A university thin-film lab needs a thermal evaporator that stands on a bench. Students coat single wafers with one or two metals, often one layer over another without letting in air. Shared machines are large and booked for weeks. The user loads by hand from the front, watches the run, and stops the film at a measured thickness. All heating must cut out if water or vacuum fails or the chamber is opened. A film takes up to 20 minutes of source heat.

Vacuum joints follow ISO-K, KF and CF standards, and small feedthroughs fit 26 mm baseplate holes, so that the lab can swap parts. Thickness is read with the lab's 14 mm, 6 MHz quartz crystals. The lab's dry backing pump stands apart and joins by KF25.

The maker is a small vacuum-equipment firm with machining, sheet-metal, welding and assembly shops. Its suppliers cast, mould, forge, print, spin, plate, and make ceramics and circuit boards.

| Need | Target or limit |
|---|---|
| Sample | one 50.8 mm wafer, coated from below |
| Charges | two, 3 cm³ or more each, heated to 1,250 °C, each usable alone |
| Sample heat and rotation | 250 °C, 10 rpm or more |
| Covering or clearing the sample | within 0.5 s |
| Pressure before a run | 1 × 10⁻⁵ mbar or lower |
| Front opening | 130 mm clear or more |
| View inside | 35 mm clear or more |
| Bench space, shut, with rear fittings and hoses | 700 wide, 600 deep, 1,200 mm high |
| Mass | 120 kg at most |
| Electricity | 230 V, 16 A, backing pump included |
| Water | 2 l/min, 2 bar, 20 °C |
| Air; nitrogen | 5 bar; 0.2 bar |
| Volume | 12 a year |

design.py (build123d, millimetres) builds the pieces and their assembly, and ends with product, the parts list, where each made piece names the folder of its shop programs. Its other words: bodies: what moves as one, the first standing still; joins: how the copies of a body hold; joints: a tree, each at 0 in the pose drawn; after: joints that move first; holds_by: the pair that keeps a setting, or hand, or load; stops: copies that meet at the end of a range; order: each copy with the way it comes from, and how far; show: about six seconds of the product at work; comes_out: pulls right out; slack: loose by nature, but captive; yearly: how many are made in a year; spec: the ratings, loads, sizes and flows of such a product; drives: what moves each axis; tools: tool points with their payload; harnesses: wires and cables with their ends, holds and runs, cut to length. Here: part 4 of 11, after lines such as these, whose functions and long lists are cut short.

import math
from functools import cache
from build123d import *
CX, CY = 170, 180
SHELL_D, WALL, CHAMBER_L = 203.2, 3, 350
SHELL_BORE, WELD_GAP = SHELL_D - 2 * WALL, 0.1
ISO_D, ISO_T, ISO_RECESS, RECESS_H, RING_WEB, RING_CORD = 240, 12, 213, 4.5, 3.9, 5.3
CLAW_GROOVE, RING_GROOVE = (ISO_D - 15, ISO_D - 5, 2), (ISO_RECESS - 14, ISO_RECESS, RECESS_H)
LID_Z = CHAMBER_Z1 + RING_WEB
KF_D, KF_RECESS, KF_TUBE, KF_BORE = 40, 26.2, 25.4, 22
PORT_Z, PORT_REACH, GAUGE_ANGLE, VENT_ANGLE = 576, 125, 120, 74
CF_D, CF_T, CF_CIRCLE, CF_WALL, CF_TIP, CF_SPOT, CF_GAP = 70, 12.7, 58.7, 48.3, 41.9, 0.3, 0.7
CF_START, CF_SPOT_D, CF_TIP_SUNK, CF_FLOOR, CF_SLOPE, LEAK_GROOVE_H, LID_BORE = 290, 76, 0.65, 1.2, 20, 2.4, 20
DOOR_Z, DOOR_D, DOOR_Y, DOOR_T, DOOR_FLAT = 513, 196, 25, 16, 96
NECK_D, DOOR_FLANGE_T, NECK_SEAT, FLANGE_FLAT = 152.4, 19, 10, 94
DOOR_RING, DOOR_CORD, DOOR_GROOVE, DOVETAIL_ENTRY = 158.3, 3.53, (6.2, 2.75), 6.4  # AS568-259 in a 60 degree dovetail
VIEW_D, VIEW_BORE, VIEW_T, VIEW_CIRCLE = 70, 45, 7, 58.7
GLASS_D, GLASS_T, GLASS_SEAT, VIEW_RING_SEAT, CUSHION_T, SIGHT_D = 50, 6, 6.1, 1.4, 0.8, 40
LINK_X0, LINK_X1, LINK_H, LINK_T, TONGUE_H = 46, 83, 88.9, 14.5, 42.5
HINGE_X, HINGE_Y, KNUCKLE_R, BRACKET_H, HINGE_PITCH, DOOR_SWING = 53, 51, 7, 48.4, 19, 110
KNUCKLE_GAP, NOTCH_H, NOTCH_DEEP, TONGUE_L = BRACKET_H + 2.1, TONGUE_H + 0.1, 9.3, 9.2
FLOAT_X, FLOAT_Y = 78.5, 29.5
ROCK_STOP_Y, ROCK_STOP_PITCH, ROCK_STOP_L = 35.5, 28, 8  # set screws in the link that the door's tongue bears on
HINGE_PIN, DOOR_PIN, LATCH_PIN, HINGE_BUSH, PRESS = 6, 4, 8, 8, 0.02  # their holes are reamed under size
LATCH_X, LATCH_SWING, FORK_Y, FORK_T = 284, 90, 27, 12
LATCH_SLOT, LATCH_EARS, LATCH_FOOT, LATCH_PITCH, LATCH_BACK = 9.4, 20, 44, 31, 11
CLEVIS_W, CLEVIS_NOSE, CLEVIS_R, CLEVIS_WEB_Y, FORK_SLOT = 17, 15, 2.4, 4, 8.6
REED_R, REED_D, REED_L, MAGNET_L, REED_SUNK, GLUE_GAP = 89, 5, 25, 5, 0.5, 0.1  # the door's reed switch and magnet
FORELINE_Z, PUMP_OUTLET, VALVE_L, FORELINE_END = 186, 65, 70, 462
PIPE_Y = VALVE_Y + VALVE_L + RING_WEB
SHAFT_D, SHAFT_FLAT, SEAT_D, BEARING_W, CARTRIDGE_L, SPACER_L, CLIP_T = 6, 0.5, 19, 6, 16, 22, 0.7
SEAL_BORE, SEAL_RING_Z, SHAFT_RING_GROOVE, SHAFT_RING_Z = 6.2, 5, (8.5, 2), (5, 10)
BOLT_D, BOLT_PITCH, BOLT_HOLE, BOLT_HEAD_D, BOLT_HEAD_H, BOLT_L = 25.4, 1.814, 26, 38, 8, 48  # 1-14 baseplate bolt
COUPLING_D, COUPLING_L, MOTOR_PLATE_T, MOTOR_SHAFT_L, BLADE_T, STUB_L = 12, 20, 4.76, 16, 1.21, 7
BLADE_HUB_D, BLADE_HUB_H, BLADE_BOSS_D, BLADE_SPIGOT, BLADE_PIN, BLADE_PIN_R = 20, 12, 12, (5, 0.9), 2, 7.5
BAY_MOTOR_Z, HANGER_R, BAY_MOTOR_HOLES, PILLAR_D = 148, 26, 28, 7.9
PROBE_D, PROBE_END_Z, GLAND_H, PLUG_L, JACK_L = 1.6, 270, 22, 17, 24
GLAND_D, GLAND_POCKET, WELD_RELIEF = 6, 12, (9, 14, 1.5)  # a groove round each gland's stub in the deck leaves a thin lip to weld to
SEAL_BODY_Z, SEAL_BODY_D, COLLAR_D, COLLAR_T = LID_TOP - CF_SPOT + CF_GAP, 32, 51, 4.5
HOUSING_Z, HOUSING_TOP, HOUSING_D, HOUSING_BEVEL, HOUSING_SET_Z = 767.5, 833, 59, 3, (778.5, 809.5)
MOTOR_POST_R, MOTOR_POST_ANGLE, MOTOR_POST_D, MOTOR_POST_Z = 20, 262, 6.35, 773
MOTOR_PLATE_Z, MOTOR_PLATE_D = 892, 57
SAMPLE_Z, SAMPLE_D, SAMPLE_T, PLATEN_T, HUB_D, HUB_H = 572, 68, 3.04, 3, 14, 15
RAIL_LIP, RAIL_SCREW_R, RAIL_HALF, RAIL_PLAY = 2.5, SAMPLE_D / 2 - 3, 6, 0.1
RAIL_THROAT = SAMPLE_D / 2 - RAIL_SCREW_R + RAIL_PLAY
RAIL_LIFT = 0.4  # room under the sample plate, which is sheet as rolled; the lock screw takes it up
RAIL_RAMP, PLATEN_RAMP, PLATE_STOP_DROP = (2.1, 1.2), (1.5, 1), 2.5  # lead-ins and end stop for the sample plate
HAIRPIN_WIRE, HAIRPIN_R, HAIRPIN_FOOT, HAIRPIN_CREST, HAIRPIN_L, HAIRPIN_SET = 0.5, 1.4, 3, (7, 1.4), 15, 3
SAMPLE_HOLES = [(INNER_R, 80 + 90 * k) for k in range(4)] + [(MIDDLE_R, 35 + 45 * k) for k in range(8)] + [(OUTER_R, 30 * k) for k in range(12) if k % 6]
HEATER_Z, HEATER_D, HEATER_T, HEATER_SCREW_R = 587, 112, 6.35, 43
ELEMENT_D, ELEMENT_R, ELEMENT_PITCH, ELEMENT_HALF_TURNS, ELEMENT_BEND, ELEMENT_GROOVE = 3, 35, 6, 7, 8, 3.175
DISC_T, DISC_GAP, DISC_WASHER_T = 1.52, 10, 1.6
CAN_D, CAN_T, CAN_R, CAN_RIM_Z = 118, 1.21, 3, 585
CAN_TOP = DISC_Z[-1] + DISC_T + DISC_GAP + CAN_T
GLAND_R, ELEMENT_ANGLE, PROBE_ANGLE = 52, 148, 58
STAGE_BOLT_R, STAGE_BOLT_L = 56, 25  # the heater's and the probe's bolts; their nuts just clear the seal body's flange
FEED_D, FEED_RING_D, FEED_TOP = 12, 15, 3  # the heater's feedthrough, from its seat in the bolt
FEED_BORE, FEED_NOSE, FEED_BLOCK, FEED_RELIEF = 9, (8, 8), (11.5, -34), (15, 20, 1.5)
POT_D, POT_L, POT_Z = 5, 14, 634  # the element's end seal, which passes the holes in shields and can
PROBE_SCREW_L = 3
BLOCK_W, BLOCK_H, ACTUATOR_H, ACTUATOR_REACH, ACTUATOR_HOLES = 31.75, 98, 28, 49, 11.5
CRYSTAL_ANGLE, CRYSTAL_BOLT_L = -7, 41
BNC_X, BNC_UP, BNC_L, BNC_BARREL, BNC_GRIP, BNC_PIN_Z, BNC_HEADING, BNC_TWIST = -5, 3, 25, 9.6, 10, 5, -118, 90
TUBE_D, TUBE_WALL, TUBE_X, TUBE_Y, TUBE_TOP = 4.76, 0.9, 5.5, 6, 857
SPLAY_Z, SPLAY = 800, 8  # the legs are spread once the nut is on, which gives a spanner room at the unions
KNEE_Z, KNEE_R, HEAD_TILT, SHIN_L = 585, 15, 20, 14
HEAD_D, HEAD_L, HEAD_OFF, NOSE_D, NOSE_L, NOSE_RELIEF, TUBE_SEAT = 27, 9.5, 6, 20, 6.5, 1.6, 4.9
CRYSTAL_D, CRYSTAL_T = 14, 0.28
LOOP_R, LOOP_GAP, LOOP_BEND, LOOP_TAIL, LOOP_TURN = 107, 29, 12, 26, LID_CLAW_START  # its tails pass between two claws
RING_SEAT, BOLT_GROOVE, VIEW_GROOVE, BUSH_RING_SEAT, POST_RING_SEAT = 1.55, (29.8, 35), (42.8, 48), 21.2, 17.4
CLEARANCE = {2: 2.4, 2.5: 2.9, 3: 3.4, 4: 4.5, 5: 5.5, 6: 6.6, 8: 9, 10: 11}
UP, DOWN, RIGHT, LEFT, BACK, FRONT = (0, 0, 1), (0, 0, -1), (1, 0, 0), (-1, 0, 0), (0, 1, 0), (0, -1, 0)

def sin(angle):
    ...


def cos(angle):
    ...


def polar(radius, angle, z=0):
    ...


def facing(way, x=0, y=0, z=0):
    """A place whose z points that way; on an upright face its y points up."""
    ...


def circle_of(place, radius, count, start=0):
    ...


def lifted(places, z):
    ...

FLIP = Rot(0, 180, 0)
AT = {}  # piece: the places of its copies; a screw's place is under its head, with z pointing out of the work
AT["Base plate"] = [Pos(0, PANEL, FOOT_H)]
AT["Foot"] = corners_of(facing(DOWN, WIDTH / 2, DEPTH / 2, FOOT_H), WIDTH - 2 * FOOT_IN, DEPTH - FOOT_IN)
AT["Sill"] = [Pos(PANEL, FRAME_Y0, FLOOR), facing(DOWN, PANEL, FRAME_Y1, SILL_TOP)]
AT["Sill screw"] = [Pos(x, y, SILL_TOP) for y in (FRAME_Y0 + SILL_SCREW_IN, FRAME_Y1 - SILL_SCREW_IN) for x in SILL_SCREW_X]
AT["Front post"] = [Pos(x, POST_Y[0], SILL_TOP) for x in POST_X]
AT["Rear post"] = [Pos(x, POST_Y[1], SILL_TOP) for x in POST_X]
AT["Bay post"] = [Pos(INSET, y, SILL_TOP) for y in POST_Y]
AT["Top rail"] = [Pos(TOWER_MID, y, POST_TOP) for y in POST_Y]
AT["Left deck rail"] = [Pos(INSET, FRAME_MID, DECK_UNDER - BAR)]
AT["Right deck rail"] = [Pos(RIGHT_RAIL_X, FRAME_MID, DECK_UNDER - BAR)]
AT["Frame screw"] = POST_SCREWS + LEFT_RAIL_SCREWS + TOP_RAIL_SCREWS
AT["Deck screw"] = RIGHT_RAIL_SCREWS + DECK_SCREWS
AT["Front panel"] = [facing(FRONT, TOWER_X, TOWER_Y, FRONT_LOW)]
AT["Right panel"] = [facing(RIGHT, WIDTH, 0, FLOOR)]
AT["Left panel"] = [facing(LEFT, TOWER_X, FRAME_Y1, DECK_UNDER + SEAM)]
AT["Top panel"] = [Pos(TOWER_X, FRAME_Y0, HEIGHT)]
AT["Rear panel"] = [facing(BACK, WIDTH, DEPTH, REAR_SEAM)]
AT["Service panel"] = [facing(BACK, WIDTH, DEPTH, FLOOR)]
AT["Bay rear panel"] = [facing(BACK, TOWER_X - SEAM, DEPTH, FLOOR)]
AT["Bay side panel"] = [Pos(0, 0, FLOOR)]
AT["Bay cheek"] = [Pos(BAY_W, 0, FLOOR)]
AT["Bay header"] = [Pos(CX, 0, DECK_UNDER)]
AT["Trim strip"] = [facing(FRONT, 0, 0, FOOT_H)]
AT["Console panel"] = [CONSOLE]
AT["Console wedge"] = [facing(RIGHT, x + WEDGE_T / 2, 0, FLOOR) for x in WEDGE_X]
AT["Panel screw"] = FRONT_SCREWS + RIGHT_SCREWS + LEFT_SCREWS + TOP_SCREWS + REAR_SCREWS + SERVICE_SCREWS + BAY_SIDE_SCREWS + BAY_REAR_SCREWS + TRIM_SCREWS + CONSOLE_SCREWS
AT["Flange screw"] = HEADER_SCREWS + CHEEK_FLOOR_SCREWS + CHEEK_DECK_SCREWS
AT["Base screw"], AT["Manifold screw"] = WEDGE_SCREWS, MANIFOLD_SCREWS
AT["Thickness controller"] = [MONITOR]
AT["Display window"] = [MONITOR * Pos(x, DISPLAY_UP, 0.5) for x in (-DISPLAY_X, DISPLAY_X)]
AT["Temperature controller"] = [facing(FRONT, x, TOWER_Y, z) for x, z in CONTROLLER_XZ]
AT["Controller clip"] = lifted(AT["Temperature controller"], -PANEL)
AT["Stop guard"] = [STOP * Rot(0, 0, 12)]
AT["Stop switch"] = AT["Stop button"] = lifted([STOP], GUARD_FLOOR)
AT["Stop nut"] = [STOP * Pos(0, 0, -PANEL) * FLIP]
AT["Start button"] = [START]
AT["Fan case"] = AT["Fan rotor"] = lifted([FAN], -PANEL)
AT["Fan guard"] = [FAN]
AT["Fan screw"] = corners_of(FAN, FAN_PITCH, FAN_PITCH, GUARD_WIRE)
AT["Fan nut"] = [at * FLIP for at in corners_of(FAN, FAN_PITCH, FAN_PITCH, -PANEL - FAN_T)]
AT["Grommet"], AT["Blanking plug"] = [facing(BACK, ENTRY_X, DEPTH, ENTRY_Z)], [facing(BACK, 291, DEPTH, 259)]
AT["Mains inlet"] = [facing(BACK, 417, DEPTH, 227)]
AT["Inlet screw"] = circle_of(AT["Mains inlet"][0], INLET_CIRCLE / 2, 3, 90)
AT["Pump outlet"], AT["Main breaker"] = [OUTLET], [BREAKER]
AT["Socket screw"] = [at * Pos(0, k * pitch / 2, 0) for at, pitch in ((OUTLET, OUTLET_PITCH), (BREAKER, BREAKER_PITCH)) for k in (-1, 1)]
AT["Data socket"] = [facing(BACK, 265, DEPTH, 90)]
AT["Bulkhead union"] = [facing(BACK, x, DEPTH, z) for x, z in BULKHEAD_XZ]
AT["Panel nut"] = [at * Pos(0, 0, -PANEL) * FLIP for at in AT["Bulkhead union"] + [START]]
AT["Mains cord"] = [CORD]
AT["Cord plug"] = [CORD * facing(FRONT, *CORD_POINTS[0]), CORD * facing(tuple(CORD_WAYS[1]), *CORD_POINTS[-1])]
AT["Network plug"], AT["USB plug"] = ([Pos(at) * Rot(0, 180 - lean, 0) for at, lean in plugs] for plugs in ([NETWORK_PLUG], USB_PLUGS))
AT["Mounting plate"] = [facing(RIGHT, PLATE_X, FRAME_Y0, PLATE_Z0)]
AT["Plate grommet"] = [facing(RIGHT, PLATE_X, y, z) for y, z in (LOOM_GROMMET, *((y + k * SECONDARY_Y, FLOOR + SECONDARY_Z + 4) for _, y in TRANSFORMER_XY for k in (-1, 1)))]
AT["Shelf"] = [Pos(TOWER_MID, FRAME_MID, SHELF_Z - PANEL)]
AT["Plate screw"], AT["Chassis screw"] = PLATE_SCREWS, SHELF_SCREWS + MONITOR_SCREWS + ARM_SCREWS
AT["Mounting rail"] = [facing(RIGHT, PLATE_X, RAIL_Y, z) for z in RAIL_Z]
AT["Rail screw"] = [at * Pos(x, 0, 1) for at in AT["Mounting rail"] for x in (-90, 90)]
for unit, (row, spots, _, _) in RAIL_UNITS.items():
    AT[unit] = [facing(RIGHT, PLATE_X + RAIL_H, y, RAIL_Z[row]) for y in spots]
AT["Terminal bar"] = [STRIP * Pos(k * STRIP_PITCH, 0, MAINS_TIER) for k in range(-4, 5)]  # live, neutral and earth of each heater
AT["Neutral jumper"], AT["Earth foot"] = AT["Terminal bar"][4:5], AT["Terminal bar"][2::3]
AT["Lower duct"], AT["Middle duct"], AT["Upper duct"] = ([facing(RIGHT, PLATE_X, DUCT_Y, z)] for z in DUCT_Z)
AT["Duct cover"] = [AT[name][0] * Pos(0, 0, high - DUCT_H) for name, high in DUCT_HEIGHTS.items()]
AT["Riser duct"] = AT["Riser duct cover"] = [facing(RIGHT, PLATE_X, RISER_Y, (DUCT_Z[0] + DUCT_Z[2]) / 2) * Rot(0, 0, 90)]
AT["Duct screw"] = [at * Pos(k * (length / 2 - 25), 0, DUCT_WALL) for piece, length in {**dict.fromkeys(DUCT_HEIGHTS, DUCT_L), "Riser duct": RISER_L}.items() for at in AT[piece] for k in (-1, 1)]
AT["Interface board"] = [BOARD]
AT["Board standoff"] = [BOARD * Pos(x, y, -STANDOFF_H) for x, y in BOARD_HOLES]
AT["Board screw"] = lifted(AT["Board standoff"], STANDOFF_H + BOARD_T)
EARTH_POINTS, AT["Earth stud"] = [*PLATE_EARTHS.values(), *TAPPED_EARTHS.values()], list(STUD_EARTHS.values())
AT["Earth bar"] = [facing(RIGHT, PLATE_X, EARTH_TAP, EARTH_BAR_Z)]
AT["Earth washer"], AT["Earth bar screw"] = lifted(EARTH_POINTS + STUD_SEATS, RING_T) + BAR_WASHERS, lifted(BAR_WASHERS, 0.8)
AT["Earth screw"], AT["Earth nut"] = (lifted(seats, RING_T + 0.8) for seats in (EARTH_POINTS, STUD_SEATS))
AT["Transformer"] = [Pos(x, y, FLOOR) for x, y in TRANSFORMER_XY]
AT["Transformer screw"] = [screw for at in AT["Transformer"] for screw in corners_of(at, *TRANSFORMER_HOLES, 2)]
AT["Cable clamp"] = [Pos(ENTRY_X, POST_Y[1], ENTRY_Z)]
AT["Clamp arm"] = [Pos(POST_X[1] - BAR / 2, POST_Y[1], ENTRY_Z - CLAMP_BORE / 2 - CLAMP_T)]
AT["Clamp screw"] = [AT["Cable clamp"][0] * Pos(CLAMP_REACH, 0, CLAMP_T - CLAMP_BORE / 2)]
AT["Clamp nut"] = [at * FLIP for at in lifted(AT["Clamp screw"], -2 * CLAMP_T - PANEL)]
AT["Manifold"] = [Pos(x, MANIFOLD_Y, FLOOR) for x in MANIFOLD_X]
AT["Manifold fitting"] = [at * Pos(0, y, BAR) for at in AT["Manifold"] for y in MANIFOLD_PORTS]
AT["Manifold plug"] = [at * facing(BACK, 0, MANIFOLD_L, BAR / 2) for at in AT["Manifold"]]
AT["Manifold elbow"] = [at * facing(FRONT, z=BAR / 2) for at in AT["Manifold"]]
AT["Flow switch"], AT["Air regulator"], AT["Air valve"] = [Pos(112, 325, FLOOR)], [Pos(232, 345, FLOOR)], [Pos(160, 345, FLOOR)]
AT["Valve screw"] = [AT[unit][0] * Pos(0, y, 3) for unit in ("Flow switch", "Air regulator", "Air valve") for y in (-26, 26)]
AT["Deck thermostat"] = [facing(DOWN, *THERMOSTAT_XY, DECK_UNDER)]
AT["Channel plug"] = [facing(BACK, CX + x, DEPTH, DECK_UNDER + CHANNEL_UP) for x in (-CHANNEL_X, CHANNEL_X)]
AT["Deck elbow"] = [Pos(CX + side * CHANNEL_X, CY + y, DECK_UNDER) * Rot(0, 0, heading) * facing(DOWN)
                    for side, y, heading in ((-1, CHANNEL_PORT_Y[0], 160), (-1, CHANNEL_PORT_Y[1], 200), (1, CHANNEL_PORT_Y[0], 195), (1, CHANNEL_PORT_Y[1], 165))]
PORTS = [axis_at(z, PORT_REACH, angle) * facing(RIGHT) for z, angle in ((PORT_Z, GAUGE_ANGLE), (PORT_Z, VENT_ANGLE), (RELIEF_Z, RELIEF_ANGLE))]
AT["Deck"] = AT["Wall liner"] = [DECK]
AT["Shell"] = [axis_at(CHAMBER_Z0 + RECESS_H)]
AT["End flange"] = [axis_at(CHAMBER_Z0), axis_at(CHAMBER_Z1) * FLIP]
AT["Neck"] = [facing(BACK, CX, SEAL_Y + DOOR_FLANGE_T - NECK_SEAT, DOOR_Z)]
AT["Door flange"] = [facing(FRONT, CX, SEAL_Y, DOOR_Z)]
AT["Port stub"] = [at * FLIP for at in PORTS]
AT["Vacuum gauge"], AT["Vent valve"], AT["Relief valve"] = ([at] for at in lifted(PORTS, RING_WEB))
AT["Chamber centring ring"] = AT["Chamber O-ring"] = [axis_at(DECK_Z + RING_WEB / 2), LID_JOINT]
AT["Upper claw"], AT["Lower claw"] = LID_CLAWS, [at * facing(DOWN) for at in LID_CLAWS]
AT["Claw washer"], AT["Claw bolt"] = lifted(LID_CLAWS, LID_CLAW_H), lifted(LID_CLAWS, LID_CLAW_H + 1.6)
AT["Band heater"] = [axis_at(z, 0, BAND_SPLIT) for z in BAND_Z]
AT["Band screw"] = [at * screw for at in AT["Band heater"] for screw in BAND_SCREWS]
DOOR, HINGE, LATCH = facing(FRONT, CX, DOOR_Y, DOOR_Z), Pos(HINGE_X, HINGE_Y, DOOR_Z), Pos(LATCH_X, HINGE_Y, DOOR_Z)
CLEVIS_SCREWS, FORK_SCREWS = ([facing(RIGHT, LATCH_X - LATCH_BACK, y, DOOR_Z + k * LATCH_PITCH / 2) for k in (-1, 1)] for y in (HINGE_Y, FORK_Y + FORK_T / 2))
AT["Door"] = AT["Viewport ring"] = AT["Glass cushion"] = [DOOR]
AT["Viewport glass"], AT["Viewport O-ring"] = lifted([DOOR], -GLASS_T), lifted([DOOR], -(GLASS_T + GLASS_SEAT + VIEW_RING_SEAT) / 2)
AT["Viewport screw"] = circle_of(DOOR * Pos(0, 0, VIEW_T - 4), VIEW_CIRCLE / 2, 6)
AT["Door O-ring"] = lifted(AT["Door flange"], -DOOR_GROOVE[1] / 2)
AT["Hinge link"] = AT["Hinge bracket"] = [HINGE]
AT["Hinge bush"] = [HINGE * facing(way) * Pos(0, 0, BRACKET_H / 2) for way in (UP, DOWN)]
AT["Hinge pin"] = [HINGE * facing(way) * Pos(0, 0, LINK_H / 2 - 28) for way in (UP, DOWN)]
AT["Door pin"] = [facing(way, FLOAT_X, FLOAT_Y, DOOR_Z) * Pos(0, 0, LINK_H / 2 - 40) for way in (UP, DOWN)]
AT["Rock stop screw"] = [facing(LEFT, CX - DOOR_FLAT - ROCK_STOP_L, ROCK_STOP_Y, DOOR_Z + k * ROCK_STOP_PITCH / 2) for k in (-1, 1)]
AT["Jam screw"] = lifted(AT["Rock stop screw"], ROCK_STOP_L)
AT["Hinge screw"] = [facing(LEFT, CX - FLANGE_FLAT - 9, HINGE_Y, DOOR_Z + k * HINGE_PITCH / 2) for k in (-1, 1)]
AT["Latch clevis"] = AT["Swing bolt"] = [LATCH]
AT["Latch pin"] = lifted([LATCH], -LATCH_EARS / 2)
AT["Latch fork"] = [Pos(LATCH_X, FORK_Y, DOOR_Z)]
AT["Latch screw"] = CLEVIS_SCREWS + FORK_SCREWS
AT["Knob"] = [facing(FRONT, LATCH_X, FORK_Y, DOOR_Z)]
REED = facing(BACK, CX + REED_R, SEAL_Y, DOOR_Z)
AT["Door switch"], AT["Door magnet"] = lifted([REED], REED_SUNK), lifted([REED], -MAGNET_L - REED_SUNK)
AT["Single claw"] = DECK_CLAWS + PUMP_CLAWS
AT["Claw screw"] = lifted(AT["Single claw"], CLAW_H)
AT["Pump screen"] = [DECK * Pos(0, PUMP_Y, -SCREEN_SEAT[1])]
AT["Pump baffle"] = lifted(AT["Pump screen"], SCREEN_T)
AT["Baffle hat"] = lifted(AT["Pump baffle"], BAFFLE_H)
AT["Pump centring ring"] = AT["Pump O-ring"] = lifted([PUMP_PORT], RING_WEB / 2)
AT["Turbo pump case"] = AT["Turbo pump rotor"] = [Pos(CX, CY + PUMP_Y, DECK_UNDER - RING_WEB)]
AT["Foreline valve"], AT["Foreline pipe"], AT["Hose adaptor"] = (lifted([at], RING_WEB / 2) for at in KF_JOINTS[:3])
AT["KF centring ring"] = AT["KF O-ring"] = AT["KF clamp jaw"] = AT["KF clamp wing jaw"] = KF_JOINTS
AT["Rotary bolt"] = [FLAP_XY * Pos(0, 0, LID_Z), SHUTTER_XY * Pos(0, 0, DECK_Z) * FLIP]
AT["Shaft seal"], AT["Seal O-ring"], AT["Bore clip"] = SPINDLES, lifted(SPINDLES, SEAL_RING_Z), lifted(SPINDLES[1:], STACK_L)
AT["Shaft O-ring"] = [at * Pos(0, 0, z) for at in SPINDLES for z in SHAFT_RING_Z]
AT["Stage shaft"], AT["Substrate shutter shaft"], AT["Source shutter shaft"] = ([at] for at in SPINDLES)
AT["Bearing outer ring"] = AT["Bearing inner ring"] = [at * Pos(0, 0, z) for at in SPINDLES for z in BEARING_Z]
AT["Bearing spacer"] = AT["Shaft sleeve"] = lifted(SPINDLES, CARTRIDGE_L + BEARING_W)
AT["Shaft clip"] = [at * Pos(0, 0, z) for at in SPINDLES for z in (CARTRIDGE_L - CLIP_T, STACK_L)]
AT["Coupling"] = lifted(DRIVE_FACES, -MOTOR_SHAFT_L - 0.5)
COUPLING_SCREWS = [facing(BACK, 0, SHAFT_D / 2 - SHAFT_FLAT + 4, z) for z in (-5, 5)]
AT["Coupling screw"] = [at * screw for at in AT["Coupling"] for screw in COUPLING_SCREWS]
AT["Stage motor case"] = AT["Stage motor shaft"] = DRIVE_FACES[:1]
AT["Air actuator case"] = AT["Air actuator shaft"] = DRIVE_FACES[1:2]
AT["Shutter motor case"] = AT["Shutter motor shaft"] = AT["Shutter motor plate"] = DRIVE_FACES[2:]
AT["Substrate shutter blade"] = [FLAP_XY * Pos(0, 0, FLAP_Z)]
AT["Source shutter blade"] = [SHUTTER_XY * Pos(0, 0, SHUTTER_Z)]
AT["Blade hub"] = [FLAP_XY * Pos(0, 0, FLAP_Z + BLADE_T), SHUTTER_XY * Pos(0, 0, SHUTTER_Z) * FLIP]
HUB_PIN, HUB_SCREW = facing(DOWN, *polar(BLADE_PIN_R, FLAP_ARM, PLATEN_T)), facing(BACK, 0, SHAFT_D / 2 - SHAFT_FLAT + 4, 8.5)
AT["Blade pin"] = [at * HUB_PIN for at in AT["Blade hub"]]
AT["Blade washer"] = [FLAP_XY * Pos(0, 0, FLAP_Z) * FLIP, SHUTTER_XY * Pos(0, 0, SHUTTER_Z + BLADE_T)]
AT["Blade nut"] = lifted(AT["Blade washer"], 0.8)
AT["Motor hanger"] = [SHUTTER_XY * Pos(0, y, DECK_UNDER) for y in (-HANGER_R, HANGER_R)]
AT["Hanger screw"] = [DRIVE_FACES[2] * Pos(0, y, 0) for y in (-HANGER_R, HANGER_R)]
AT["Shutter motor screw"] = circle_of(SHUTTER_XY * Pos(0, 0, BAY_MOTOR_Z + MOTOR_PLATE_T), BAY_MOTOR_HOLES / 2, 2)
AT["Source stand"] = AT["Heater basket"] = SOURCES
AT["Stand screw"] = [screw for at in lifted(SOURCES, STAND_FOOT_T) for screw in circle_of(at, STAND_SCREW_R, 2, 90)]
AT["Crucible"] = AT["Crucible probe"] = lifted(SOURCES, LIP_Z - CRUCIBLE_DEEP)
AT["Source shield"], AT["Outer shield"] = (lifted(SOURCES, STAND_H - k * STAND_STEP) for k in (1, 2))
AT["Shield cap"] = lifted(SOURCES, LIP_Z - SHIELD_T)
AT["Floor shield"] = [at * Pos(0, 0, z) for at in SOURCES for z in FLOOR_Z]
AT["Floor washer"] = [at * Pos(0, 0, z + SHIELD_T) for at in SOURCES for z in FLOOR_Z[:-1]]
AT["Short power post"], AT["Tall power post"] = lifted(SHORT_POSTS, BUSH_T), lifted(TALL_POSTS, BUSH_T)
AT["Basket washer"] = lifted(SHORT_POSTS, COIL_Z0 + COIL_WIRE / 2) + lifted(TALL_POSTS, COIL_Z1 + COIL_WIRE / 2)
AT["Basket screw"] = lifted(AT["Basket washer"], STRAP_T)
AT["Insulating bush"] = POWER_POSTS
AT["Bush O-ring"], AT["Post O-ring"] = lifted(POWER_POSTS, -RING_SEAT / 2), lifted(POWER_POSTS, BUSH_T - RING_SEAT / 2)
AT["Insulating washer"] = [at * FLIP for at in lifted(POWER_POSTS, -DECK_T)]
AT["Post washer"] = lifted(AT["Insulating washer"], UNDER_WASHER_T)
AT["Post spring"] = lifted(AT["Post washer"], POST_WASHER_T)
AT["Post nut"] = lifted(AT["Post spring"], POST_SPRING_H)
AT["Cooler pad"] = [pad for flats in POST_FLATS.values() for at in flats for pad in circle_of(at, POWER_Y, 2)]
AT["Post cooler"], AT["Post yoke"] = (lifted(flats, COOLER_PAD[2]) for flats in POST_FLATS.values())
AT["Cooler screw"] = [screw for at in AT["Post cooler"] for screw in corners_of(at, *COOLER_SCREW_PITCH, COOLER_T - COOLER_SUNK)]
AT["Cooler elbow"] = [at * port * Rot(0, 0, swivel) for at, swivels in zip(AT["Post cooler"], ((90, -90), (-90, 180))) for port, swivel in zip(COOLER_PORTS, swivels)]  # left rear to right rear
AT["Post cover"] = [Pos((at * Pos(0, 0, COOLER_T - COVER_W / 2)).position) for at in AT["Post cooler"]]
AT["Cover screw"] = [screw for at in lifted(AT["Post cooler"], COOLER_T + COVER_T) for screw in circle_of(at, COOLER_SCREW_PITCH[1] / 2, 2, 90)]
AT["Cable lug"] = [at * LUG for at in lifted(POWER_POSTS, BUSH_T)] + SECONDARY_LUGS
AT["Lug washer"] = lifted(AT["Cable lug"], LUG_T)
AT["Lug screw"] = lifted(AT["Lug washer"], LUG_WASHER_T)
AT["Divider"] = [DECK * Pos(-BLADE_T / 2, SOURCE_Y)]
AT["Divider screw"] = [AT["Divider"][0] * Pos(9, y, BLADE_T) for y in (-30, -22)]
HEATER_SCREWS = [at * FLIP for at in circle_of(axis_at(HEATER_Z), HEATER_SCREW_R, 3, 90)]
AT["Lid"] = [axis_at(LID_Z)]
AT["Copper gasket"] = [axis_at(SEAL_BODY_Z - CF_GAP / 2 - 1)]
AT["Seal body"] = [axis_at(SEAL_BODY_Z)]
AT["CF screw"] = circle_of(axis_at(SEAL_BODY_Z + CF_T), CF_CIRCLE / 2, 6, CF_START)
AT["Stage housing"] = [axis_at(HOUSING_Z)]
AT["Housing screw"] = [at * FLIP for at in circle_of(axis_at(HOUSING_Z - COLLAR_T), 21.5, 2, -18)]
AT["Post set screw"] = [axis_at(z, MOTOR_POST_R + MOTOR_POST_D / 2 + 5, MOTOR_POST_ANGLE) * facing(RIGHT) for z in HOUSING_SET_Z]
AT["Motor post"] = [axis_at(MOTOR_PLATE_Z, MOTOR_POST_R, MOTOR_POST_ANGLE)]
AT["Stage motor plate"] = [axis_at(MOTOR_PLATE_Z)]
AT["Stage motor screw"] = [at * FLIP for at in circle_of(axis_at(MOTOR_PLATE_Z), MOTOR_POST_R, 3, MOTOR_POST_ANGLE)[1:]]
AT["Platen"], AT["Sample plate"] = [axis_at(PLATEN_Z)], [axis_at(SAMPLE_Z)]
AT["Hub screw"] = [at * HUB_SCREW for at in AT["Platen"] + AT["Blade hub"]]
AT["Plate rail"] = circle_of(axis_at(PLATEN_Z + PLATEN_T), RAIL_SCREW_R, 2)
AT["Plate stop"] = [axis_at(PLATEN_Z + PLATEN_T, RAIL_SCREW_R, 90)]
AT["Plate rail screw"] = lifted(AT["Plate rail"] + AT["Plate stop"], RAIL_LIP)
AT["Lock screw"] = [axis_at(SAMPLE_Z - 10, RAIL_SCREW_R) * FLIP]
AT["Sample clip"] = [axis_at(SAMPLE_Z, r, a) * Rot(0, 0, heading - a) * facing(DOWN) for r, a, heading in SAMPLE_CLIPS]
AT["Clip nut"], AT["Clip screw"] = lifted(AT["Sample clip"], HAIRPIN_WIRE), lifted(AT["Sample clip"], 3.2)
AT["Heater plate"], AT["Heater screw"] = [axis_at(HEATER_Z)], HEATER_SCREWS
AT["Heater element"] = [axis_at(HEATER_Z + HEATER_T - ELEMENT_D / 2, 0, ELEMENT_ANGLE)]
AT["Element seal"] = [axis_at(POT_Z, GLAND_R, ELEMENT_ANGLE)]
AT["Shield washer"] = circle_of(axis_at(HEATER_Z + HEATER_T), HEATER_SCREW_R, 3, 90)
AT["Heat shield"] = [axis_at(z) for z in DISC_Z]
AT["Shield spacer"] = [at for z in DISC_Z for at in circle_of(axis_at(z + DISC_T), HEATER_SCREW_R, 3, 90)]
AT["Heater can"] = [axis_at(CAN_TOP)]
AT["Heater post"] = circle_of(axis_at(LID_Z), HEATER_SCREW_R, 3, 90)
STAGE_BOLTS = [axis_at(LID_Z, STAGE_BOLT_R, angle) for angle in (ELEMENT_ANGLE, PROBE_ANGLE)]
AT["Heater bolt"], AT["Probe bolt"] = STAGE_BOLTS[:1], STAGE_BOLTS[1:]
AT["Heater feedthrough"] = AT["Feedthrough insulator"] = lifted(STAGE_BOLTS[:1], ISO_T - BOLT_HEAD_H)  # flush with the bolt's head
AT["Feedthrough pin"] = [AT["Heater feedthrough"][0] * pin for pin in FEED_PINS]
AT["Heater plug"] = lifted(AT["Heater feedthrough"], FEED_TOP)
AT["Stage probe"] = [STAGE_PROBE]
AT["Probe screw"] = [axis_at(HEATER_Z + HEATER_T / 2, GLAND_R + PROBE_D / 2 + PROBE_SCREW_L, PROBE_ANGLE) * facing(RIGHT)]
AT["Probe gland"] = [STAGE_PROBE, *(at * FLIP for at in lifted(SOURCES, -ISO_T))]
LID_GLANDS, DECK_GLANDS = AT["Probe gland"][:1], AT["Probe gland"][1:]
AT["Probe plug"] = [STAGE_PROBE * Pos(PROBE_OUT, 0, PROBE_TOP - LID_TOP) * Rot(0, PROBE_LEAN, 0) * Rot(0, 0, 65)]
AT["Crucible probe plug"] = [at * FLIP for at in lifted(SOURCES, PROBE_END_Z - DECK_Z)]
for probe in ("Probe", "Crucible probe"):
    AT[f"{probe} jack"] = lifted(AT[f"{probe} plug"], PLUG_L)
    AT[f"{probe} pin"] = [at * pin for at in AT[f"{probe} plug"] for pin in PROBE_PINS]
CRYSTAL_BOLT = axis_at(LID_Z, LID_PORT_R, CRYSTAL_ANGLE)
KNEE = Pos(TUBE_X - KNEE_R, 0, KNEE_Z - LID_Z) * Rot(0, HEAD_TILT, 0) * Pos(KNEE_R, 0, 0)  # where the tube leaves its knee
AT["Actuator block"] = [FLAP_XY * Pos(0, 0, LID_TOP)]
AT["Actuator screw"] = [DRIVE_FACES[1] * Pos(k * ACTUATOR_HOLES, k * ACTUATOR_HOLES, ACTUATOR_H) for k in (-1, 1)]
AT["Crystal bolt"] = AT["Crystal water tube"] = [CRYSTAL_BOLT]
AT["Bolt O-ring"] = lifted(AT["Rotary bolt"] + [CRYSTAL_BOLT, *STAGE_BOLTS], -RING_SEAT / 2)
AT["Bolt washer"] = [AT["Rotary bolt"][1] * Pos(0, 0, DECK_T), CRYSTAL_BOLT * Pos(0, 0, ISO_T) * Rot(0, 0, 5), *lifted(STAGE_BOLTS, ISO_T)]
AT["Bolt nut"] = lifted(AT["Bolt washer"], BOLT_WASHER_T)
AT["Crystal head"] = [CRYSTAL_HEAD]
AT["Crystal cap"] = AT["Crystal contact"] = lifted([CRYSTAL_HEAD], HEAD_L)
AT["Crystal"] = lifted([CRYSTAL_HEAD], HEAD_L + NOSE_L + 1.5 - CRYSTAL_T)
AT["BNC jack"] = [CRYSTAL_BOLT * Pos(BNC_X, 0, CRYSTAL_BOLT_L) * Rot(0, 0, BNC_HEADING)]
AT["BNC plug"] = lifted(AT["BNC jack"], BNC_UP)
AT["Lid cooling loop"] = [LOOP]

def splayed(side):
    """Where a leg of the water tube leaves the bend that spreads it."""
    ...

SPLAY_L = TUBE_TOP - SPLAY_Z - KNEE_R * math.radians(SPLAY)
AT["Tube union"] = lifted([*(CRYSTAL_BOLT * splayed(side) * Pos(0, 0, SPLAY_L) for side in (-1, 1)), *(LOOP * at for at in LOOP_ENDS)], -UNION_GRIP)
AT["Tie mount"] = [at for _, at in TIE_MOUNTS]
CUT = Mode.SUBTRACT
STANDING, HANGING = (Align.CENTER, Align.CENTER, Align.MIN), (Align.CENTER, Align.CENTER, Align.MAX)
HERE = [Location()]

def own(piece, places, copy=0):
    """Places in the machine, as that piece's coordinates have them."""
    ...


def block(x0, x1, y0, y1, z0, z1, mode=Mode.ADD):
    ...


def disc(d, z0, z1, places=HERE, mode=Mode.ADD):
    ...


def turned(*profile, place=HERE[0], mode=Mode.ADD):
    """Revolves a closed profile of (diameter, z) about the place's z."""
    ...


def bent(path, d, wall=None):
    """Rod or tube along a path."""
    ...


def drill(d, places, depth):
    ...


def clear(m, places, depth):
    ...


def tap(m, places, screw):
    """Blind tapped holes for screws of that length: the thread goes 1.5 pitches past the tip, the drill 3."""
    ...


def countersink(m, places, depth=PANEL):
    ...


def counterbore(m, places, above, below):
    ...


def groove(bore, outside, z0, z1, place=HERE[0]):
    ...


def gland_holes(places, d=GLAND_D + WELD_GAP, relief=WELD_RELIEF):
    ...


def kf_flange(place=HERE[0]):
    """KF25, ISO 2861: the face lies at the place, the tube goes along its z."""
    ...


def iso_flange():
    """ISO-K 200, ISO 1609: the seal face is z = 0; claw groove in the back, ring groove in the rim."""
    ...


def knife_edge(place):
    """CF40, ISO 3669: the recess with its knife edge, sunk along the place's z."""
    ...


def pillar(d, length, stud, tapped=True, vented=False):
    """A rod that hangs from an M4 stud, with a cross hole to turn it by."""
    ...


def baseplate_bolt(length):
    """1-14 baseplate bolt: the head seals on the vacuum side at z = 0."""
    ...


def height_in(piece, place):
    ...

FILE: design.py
@cache
def make_blade_hub():  # its spigot and pin set the blade's angle
    spigot, high = BLADE_SPIGOT[0] - 0.05, BLADE_SPIGOT[1]
    with BuildPart() as piece:
        turned(*shank(4, STUB_L), (4, -high), (spigot, -high), (spigot, 0), (BLADE_HUB_D, 0), (BLADE_HUB_D, PLATEN_T), (BLADE_BOSS_D, PLATEN_T), (BLADE_BOSS_D, BLADE_HUB_H), (0, BLADE_HUB_H))  # M4
        disc(SHAFT_D + 0.03, PLATEN_T, BLADE_HUB_H, mode=CUT)
        disc(1.5, -STUB_L, PLATEN_T, mode=CUT)  # vent
        disc(3, -6, 1, [HUB_SCREW], CUT)  # M3 through one wall
        disc(BLADE_PIN - PRESS, 0, PLATEN_T, [HUB_PIN], CUT)
    return piece.part


@cache
def make_shaft_seal():
    outside, (root, wide) = SEAT_D - 0.04, SHAFT_RING_GROOVE
    with BuildPart() as piece:
        turned((SEAL_BORE, 0), (outside - 1, 0), (outside, 0.5), (outside, CARTRIDGE_L), (16, CARTRIDGE_L), (16, CARTRIDGE_L - 2), (SEAL_BORE, CARTRIDGE_L - 2))
        groove(16.2, SEAT_D, SEAL_RING_Z - 1.2, SEAL_RING_Z + 1.2)  # AS568-016
        for z in SHAFT_RING_Z:
            groove(SEAL_BORE, root, z - wide / 2, z + wide / 2)
    return piece.part


@cache
def make_coupling():
    with BuildPart() as piece:
        Cylinder(COUPLING_D / 2, COUPLING_L)
        Hole(SHAFT_D / 2)
        drill(3, COUPLING_SCREWS, 6)  # M3 through one wall
    return piece.part


# ---------------------------------------------------------------- chamber and door


@cache
def make_shell():
    with BuildPart() as piece:
        with BuildSketch():
            Circle(SHELL_D / 2)
            Circle(SHELL_BORE / 2, mode=CUT)
        extrude(amount=CHAMBER_L - 2 * RECESS_H)
        drill(NECK_D + WELD_GAP, own("Shell", [DOOR]), CY - DOOR_Y)
        drill(KF_TUBE + WELD_GAP, own("Shell", PORTS), PORT_REACH / 2)
    return piece.part


@cache
def make_end_flange():
    with BuildPart() as piece:
        iso_flange()
        disc(ISO_RECESS, 0, RECESS_H, mode=CUT)
        disc(SHELL_D + WELD_GAP, 0, ISO_T, mode=CUT)
    return piece.part


@cache
def make_neck():
    with BuildPart() as piece:
        with BuildSketch():
            Circle(NECK_D / 2)
            Circle(NECK_D / 2 - WALL, mode=CUT)
        extrude(amount=NECK_D / 2)
        disc(SHELL_BORE, 0, CHAMBER_L, own("Neck", AT["Shell"]), CUT)  # saddle, flush with the shell's bore
    return piece.part


@cache
def make_door_flange():
    seat, mean, (root, deep) = NECK_SEAT - DOOR_FLANGE_T, DOOR_RING + DOOR_CORD, DOOR_GROOVE
    mouth = root - 2 * deep * cos(60) / sin(60)
    with BuildPart() as piece:
        turned((NECK_D - 2 * WALL, 0), (DOOR_D, 0), (DOOR_D, -DOOR_FLANGE_T), (NECK_D + WELD_GAP, -DOOR_FLANGE_T), (NECK_D + WELD_GAP, seat), (NECK_D - 2 * WALL, seat))
        turned((mean - mouth, 0), (mean - root, -deep), (mean + root, -deep), (mean + mouth, 0), mode=CUT)
        drill(DOVETAIL_ENTRY, [Pos(0, mean / 2)], deep)  # where the dovetail cutter enters
        for side in (-1, 1):
            block(side * FLANGE_FLAT, side * DOOR_D, -DOOR_D, DOOR_D, -DOOR_FLANGE_T, 0, CUT)
        tap(5, own("Door flange", AT["Hinge screw"]), 16)
        tap(6, own("Door flange", CLEVIS_SCREWS), 16)
        disc(REED_D + GLUE_GAP, 0, DOOR_FLANGE_T, own("Door flange", [REED]), CUT)
    return piece.part


@cache
def make_port_stub():
    length = PORT_REACH - SHELL_BORE / 2
    with BuildPart() as piece:
        kf_flange()
        turned((KF_BORE, 8), (KF_TUBE, 8), (KF_TUBE, length), (KF_BORE, length))
    return piece.part


@cache
def make_foreline_pipe():
    length = FORELINE_END - PIPE_Y
    with BuildPart() as piece:
        kf_flange()
        turned((KF_BORE, 8), (KF_TUBE, 8), (KF_TUBE, length - 8), (KF_BORE, length - 8))
        kf_flange(facing(DOWN, z=length))
    return piece.part


@cache
def make_door():
    with BuildPart() as piece:
        turned((SIGHT_D, -DOOR_T), (DOOR_D, -DOOR_T), (DOOR_D, -1), (DOOR_D - 2, 0), (GLASS_D + 0.5, 0), (GLASS_D + 0.5, -GLASS_SEAT), (SIGHT_D, -GLASS_SEAT))
        groove(*VIEW_GROOVE, -GLASS_SEAT - VIEW_RING_SEAT, -GLASS_SEAT)
        for side in (-1, 1):
            block(side * DOOR_FLAT, side * DOOR_D, -DOOR_D, DOOR_D, -DOOR_T, 0, CUT)
            block(-DOOR_D, TONGUE_L - DOOR_FLAT, side * TONGUE_H / 2, side * DOOR_D, -DOOR_T, 0, CUT)  # leaves the tongue
        drill(DOOR_PIN + 0.1, [facing(BACK, FLOAT_X - CX, TONGUE_H / 2, DOOR_Y - FLOAT_Y)], TONGUE_H)
        tap(4, own("Door", AT["Viewport screw"]), 10)
        tap(6, own("Door", FORK_SCREWS), 16)
        disc(REED_D + GLUE_GAP, 0, DOOR_T, own("Door", AT["Door magnet"]), CUT)
    return piece.part


@cache
def make_viewport_ring():
    with BuildPart() as piece:
        turned((GLASS_D + 0.5, 0), (VIEW_D, 0), (VIEW_D, VIEW_T - 0.8), (VIEW_D - 1.6, VIEW_T), (VIEW_BORE + 1.6, VIEW_T), (VIEW_BORE, VIEW_T - 0.8), (VIEW_BORE, CUSHION_T), (GLASS_D + 0.5, CUSHION_T))
        counterbore(4, own("Viewport ring", AT["Viewport screw"]), VIEW_T, VIEW_T)
    return piece.part


@cache
def make_hinge_link():
    front, gap = DOOR_Y - HINGE_Y, KNUCKLE_GAP / 2
    with BuildPart() as piece:
        block(LINK_X0 - HINGE_X, LINK_X1 - HINGE_X, front, front + LINK_T, -LINK_H / 2, LINK_H / 2)
        block(LINK_X1 - HINGE_X - NOTCH_DEEP, LINK_X1, front, 0, -NOTCH_H / 2, NOTCH_H / 2, CUT)
        for side in (-1, 1):  # knuckles
            block(-KNUCKLE_R, KNUCKLE_R, front, 0, side * gap, side * LINK_H / 2)
            disc(2 * KNUCKLE_R, side * gap, side * LINK_H / 2)
        Hole((HINGE_PIN - PRESS) / 2)
        with Locations((FLOAT_X - HINGE_X, FLOAT_Y - HINGE_Y)):
            Hole((DOOR_PIN - PRESS) / 2)
        drill(5, own("Hinge link", AT["Jam screw"]), 2 * ROCK_STOP_L)  # M5 through
        disc(CLEARANCE[5], 0, LINK_X1 - LINK_X0, own("Hinge link", AT["Jam screw"]), CUT)
    return piece.part


@cache
def make_hinge_bracket():
    with BuildPart() as piece:
        with BuildSketch() as outline:
            Circle(KNUCKLE_R)
            Rectangle(CX - FLANGE_FLAT - HINGE_X, 2 * KNUCKLE_R, align=(Align.MIN, Align.CENTER))
            with Locations(Rot(0, 0, -DOOR_SWING)):  # the lug that the open link meets
                Polygon((0, -KNUCKLE_R), (0, 13), (-12, 13), (-12, -17), (-KNUCKLE_R, -17), (-KNUCKLE_R, -KNUCKLE_R), align=None)
            fillet(outline.vertices().sort_by_distance(polar(KNUCKLE_R / cos(45), 225 - DOOR_SWING))[0], 4.2)
        extrude(amount=BRACKET_H / 2, both=True)
        Hole((HINGE_BUSH - PRESS) / 2)
        counterbore(5, own("Hinge bracket", AT["Hinge screw"]), 30, 9)
    return piece.part


@cache
def make_latch_clevis():
    side, half = CLEVIS_W / 2, LATCH_SLOT / 2
    with BuildPart() as piece:
        block(CX + FLANGE_FLAT - LATCH_X, -LATCH_BACK, -side, side, -LATCH_FOOT / 2, LATCH_FOOT / 2)
        block(-LATCH_BACK, CLEVIS_NOSE, -side, side, -LATCH_EARS / 2, LATCH_EARS / 2)
        with BuildSketch(Plane.XZ):
            RectangleRounded(2 * LATCH_BACK, LATCH_SLOT, CLEVIS_R)
        extrude(amount=side, both=True, mode=CUT)
        block(0, CLEVIS_NOSE, -side, CLEVIS_WEB_Y, -half, half, CUT)  # leaves the web that stops the bolt
        Hole((LATCH_PIN - PRESS) / 2)
        clear(6, own("Latch clevis", CLEVIS_SCREWS), LATCH_BACK)
    return piece.part


@cache
def make_latch_fork():
    with BuildPart() as piece:
        block(CX + DOOR_FLAT - LATCH_X, -LATCH_BACK, 0, FORK_T, -LATCH_FOOT / 2, LATCH_FOOT / 2)
        block(-LATCH_BACK, 11, 0, FORK_T, -LATCH_EARS / 2, LATCH_EARS / 2)
        with BuildSketch(Plane.XZ):
            SlotCenterPoint((11, 0), (0, 0), FORK_SLOT)
        extrude(amount=-FORK_T, mode=CUT)
        clear(6, own("Latch fork", FORK_SCREWS), LATCH_BACK)
    return piece.part

# ---------------------------------------------------------------- lid and stage


@cache
def make_lid():
    with BuildPart() as piece:
        iso_flange()
        groove(*RING_GROOVE[:2], 0, RECESS_H)  # ISO 200 centring ring
        disc(CF_SPOT_D, ISO_T - CF_SPOT, ISO_T, mode=CUT)
        knife_edge(facing(DOWN, z=ISO_T - CF_SPOT))
        disc(LID_BORE, 0, ISO_T, mode=CUT)
        tap(6, own("Lid", AT["CF screw"]), 20)
        disc(BOLT_HOLE, 0, ISO_T, own("Lid", [AT["Rotary bolt"][0], CRYSTAL_BOLT, *STAGE_BOLTS]), CUT)
        tap(4, [at * FLIP for at in own("Lid", AT["Heater post"])], 6)
    return piece.part


def cooling_loop_path():
    def tail(side):
        turn, across = Rot(0, 0, 90 + side * LOOP_GAP), -side * (LOOP_BEND + 10)
        return [(turn * Pos(x, y)).position for x, y in ((LOOP_R, 0), (LOOP_R, across), (LOOP_R + LOOP_BEND + LOOP_TAIL, across))]

    with BuildLine() as path:
        FilletPolyline(*tail(1)[::-1], radius=LOOP_BEND)
        CenterArc((0, 0), LOOP_R, 90 + LOOP_GAP, 360 - 2 * LOOP_GAP)
        FilletPolyline(*tail(-1), radius=LOOP_BEND)
    return path.wire()


@cache
def make_lid_cooling_loop():
    path = cooling_loop_path()
    with BuildPart() as piece:
        bent(path, TUBE_D, TUBE_WALL)
    return piece.part


@cache
def make_stage_housing():
    high = HOUSING_TOP - HOUSING_Z
    with BuildPart() as piece:
        turned((16, -2), (SEAT_D - 0.05, -2), (SEAT_D - 0.05, 0), (COLLAR_D, 0), (HOUSING_D, HOUSING_BEVEL), (HOUSING_D, high - 0.5), (HOUSING_D - 1, high), (16, high))
        disc(MOTOR_POST_D + 0.05, MOTOR_POST_Z - HOUSING_Z - 1, high, [Pos(polar(MOTOR_POST_R, MOTOR_POST_ANGLE))], CUT)
        disc(4, -7, 3, own("Stage housing", AT["Post set screw"]), CUT)  # M4 into the post's hole
        tap(4, own("Stage housing", AT["Housing screw"]), 12)
    return piece.part


@cache
def make_motor_post():
    return pillar(MOTOR_POST_D, MOTOR_PLATE_Z - MOTOR_POST_Z, 10, tapped=False)


@cache
def make_stage_motor_plate():
    with BuildPart() as piece:
        with BuildSketch():
            Circle(MOTOR_PLATE_D / 2)
            Circle(6.25, mode=CUT)
            with PolarLocations(MOTOR_POST_R, 3, MOTOR_POST_ANGLE):
                Circle(CLEARANCE[4] / 2, mode=CUT)
        extrude(amount=MOTOR_PLATE_T)
    return piece.part


@cache
def make_platen():
    long, high = PLATEN_RAMP
    with BuildPart() as piece:
        turned((0, 0), (SAMPLE_D - 2 * long, 0), (SAMPLE_D, high), (SAMPLE_D, PLATEN_T), (HUB_D, PLATEN_T), (HUB_D, HUB_H), (0, HUB_H))
        disc(SHAFT_D + 0.03, PLATEN_T, HUB_H, mode=CUT)  # bored to slide off after a bake
        disc(2, 0, PLATEN_T, mode=CUT)  # vent
        disc(3, -6, 1, [HUB_SCREW], CUT)  # M3 through one wall
        drill(2.5, own("Platen", AT["Plate rail"] + AT["Plate stop"]), PLATEN_T)  # M2.5 through
    return piece.part


@cache
def make_sample_plate():
    with BuildPart() as piece:
        Cylinder(SAMPLE_D / 2, SAMPLE_T, align=STANDING)
        drill(2, [Pos(polar(r, a, SAMPLE_T)) for r, a in SAMPLE_HOLES], SAMPLE_T)  # M2 through
    return piece.part


@cache
def make_plate_rail():
    mouth, (long, high) = PLATEN_T + SAMPLE_T + RAIL_LIFT, RAIL_RAMP
    with BuildPart() as piece:
        block(-3, RAIL_THROAT + RAIL_LIP, -RAIL_HALF, RAIL_HALF, -mouth - RAIL_LIP, RAIL_LIP)
        with BuildSketch(Plane.YZ.offset(-3)):  # the throat flares at both ends
            Polygon((-RAIL_HALF, 0), (-RAIL_HALF, -mouth - high), (long - RAIL_HALF, -mouth), (RAIL_HALF - long, -mouth), (RAIL_HALF, -mouth - high), (RAIL_HALF, 0), align=None)
        extrude(amount=RAIL_THROAT + 3, mode=CUT)
        clear(2.5, [Pos(0, 0, RAIL_LIP)], RAIL_LIP)
        drill(2.5, [Pos(0, 0, -mouth)], RAIL_LIP)  # M2.5 through
    return piece.part


@cache
def make_plate_stop():  # the sample plate meets it on the stage's axis
    low = -PLATEN_T - PLATE_STOP_DROP
    with BuildPart() as piece:
        block(-3, RAIL_THROAT + RAIL_LIP, -RAIL_HALF, RAIL_HALF, low, RAIL_LIP)
        block(-3, RAIL_THROAT, -RAIL_HALF, RAIL_HALF, low, 0, CUT)
        clear(2.5, [Pos(0, 0, RAIL_LIP)], RAIL_LIP)
    return piece.part


def hairpin_path():
    """Both legs lie flat under the nut, arch up, and bring the loop down on the plate."""
    lift, side = Vector(0, 0, HAIRPIN_WIRE / 2), Vector(0, HAIRPIN_R)
    crest, toe = Vector(HAIRPIN_CREST[0], 0, HAIRPIN_CREST[1]) + lift, Vector(HAIRPIN_L, 0) + lift
    leg = [Vector(-HAIRPIN_FOOT, 0) + lift, Vector(HAIRPIN_FOOT, 0) + lift, crest, toe + (crest - toe).normalized() * HAIRPIN_R]
    with BuildLine() as path:
        FilletPolyline(*(p - side for p in leg), radius=2.5)
        ThreePointArc(leg[-1] - side, toe, leg[-1] + side)
        FilletPolyline(*(p + side for p in leg[::-1]), radius=2.5)
    return path.wire()


@cache
def make_sample_clip():
    path = hairpin_path()
    with BuildPart() as piece:
        bent(path, HAIRPIN_WIRE)
    return piece.part


def element_spiral(lead_in):
    """From that radius inward: a straight, a bend, and half turns about two centres."""
    side = ELEMENT_PITCH / 4
    start = math.degrees(math.asin(ELEMENT_BEND / (ELEMENT_R + ELEMENT_BEND)))
    straight = Line((lead_in, 0), (side + (ELEMENT_R + ELEMENT_BEND) * cos(start), 0))
    first = CenterArc((side, 0), ELEMENT_R, start, 180 - start)
    TangentArc(straight @ 1, first @ 0, tangent=LEFT)
    for k in range(1, ELEMENT_HALF_TURNS):
        CenterArc((side * (-1) ** k, 0), ELEMENT_R - k * ELEMENT_PITCH / 2, 180 * (k % 2), 180)


def element_groove_path():
    with BuildLine() as path:
        element_spiral(GLAND_R)
    return own("Heater plate", AT["Heater element"])[0] * Pos(0, 0, (ELEMENT_GROOVE - ELEMENT_D) / 2) * path.wire()


@cache
def make_heater_plate():
    path = element_groove_path()
    ends = [Pos(path @ 0), Pos(path @ 1)]
    with BuildPart() as piece:
        turned((HUB_D + 4, 0), (HEATER_D, 0), (HEATER_D, HEATER_T), (HUB_D + 4, HEATER_T))
        with BuildSketch(Plane(path @ 0, x_dir=UP, z_dir=path % 0)) as bed:  # the element is brazed into it
            Circle(ELEMENT_GROOVE / 2)
            Rectangle(ELEMENT_D, ELEMENT_GROOVE, align=(Align.MIN, Align.CENTER))
        sweep(bed.sketch, path, mode=CUT)
        disc(4, -2, ELEMENT_D, ends, CUT)  # where the cutter enters and leaves
        countersink(4, own("Heater plate", HEATER_SCREWS), HEATER_T)
        drill(PROBE_D + 0.1, [Pos(polar(GLAND_R, PROBE_ANGLE, HEATER_T))], HEATER_T)
        tap(3, own("Heater plate", lifted(AT["Probe screw"], 0.5)), PROBE_SCREW_L + 0.5)  # its screw presses the probe's tip on the plate
    return piece.part


def heater_holes(z0, z1):
    """Ways for the shaft, the three screws, the element's sealed end and the probe."""
    disc(10, z0, z1, mode=CUT)
    disc(CLEARANCE[4], z0, z1, circle_of(HERE[0], HEATER_SCREW_R, 3, 90), CUT)
    disc(POT_D + 0.5, z0, z1, [Pos(polar(GLAND_R, ELEMENT_ANGLE))], CUT)
    disc(4, z0, z1, [Pos(polar(GLAND_R, PROBE_ANGLE))], CUT)


@cache
def make_heat_shield():
    with BuildPart() as piece:
        Cylinder(HEATER_D / 2, DISC_T, align=STANDING)
        with BuildSketch():  # room for the element's bend
            with Locations(Rot(0, 0, ELEMENT_ANGLE) * Pos(GLAND_R, 0)):
                SlotCenterToCenter(2 * ELEMENT_BEND, POT_D + 1)
        extrude(amount=DISC_T, mode=CUT)
        heater_holes(0, DISC_T)
    return piece.part


@cache
def make_heater_can():
    deep = CAN_TOP - CAN_RIM_Z
    with BuildPart() as piece:
        Cylinder(CAN_D / 2, deep, align=HANGING)
        fillet(piece.edges().sort_by(Axis.Z)[-1], CAN_R + CAN_T)
        offset(amount=-CAN_T, openings=piece.faces().sort_by(Axis.Z)[0])
        heater_holes(-CAN_T, 0)
        disc(3, 0, 5, own("Heater can", AT["Probe screw"]), CUT)  # key hole
    return piece.part


@cache
def make_heater_post():
    return pillar(PILLAR_D, LID_Z - CAN_TOP, 6, vented=True)


@cache
def make_actuator_block():
    coupling = height_in("Actuator block", AT["Coupling"][1])
    with BuildPart() as piece:
        Box(BLOCK_W, BLOCK_W, BLOCK_H, align=STANDING)
        disc(BOLT_D, 0, 39, mode=CUT)  # 1-14: it is the rotary bolt's nut
        disc(23.5, 0, 43, mode=CUT)
        disc(COUPLING_D + 3, 0, BLOCK_H, mode=CUT)
        drill(5, [facing(BACK, 0, BLOCK_W / 2, coupling + z) for z in (-5, 5)], BLOCK_W / 2)  # key holes
        tap(3, own("Actuator block", AT["Actuator screw"]), 35)
    return piece.part


@cache
def make_crystal_bolt():
    with BuildPart() as piece:
        baseplate_bolt(CRYSTAL_BOLT_L)
        disc(TUBE_SEAT, -BOLT_HEAD_H, CRYSTAL_BOLT_L, [Pos(TUBE_X, y) for y in (-TUBE_Y, TUBE_Y)], CUT)
        disc(6.1, -BOLT_HEAD_H, CRYSTAL_BOLT_L, [Pos(BNC_X, 0)], CUT)
    return piece.part


@cache
def make_heater_bolt():  # the feedthrough is welded in at the head's face; its plug stands in the pocket
    seat = own("Heater bolt", AT["Heater feedthrough"])
    with BuildPart() as piece:
        baseplate_bolt(STAGE_BOLT_L)
        disc(FEED_RING_D + 1.5, 0, STAGE_BOLT_L, seat, CUT)
        gland_holes(seat, FEED_D, FEED_RELIEF)
    return piece.part


@cache
def make_probe_bolt():  # the gland is brazed in off centre, so that the probe runs straight; its nut stands clear of the pocket
    seat = own("Probe bolt", LID_GLANDS)
    with BuildPart() as piece:
        baseplate_bolt(STAGE_BOLT_L)
        disc(10, 0, STAGE_BOLT_L, seat, CUT)
        drill(GLAND_D + WELD_GAP, seat, ISO_T + BOLT_HEAD_H)
    return piece.part


def water_tube_path(spread):
    def knee(y, down=0):
        return (KNEE * Pos(0, y, -down)).position

    with BuildLine() as path:
        for side in (-1, 1):
            y = side * TUBE_Y
            leg = Line((TUBE_X, y, (SPLAY_Z if spread else TUBE_TOP) - LID_Z), (TUBE_X, y, KNEE_Z - LID_Z))
            if spread:
                bend = TangentArc(leg @ 0, splayed(side).position, tangent=UP)
                Line(bend @ 1, (splayed(side) * Pos(0, 0, SPLAY_L)).position)
            TangentArc(leg @ 1, knee(y), tangent=DOWN)
            Line(knee(y), knee(y, SHIN_L))
        ThreePointArc(knee(-TUBE_Y, SHIN_L), knee(0, SHIN_L + TUBE_Y), knee(TUBE_Y, SHIN_L))
    return path.wire()


@cache
def make_crystal_water_tube(spread=True):
    path = water_tube_path(spread)
    with BuildPart() as piece:
        bent(path, TUBE_D, TUBE_WALL)
    return piece.part

@cache
def make_crystal_head():
    with BuildPart() as piece:
        turned((3, 0), (HEAD_D - 2, 0), (HEAD_D, 1), (HEAD_D, HEAD_L), (NOSE_D - 1.6, HEAD_L), (NOSE_D - 1.6, HEAD_L + NOSE_RELIEF), (NOSE_D, HEAD_L + NOSE_RELIEF), (NOSE_D, HEAD_L + NOSE_L - 0.7), (NOSE_D - 1.4, HEAD_L + NOSE_L), (12, HEAD_L + NOSE_L), (12, HEAD_L), (3, HEAD_L))  # M20 x 1
        with BuildSketch():  # the bed in which the water tube's bend is brazed
            with Locations((HEAD_OFF, 0)):
                SlotCenterToCenter(2 * TUBE_Y, TUBE_SEAT, rotation=90)
            split(bisect_by=Plane.XZ, keep=Keep.BOTTOM)
        revolve(axis=Axis.X, revolution_arc=180, mode=CUT)
    return piece.part


@cache
def make_crystal_cap():
    seat = NOSE_L + 1.5
    with BuildPart() as piece:
        turned((NOSE_D, 0), (HEAD_D, 0), (HEAD_D, seat + 1), (HEAD_D - 1, seat + 1.5), (10, seat + 1.5), (8, seat + 0.5), (8, seat), (CRYSTAL_D + 0.2, seat), (CRYSTAL_D + 0.2, seat - 1), (NOSE_D, seat - 1))  # M20 x 1; crystal seat 14.2
        disc(NOSE_D + 0.4, seat - 1 - NOSE_RELIEF, seat - 1, mode=CUT)
    return piece.part
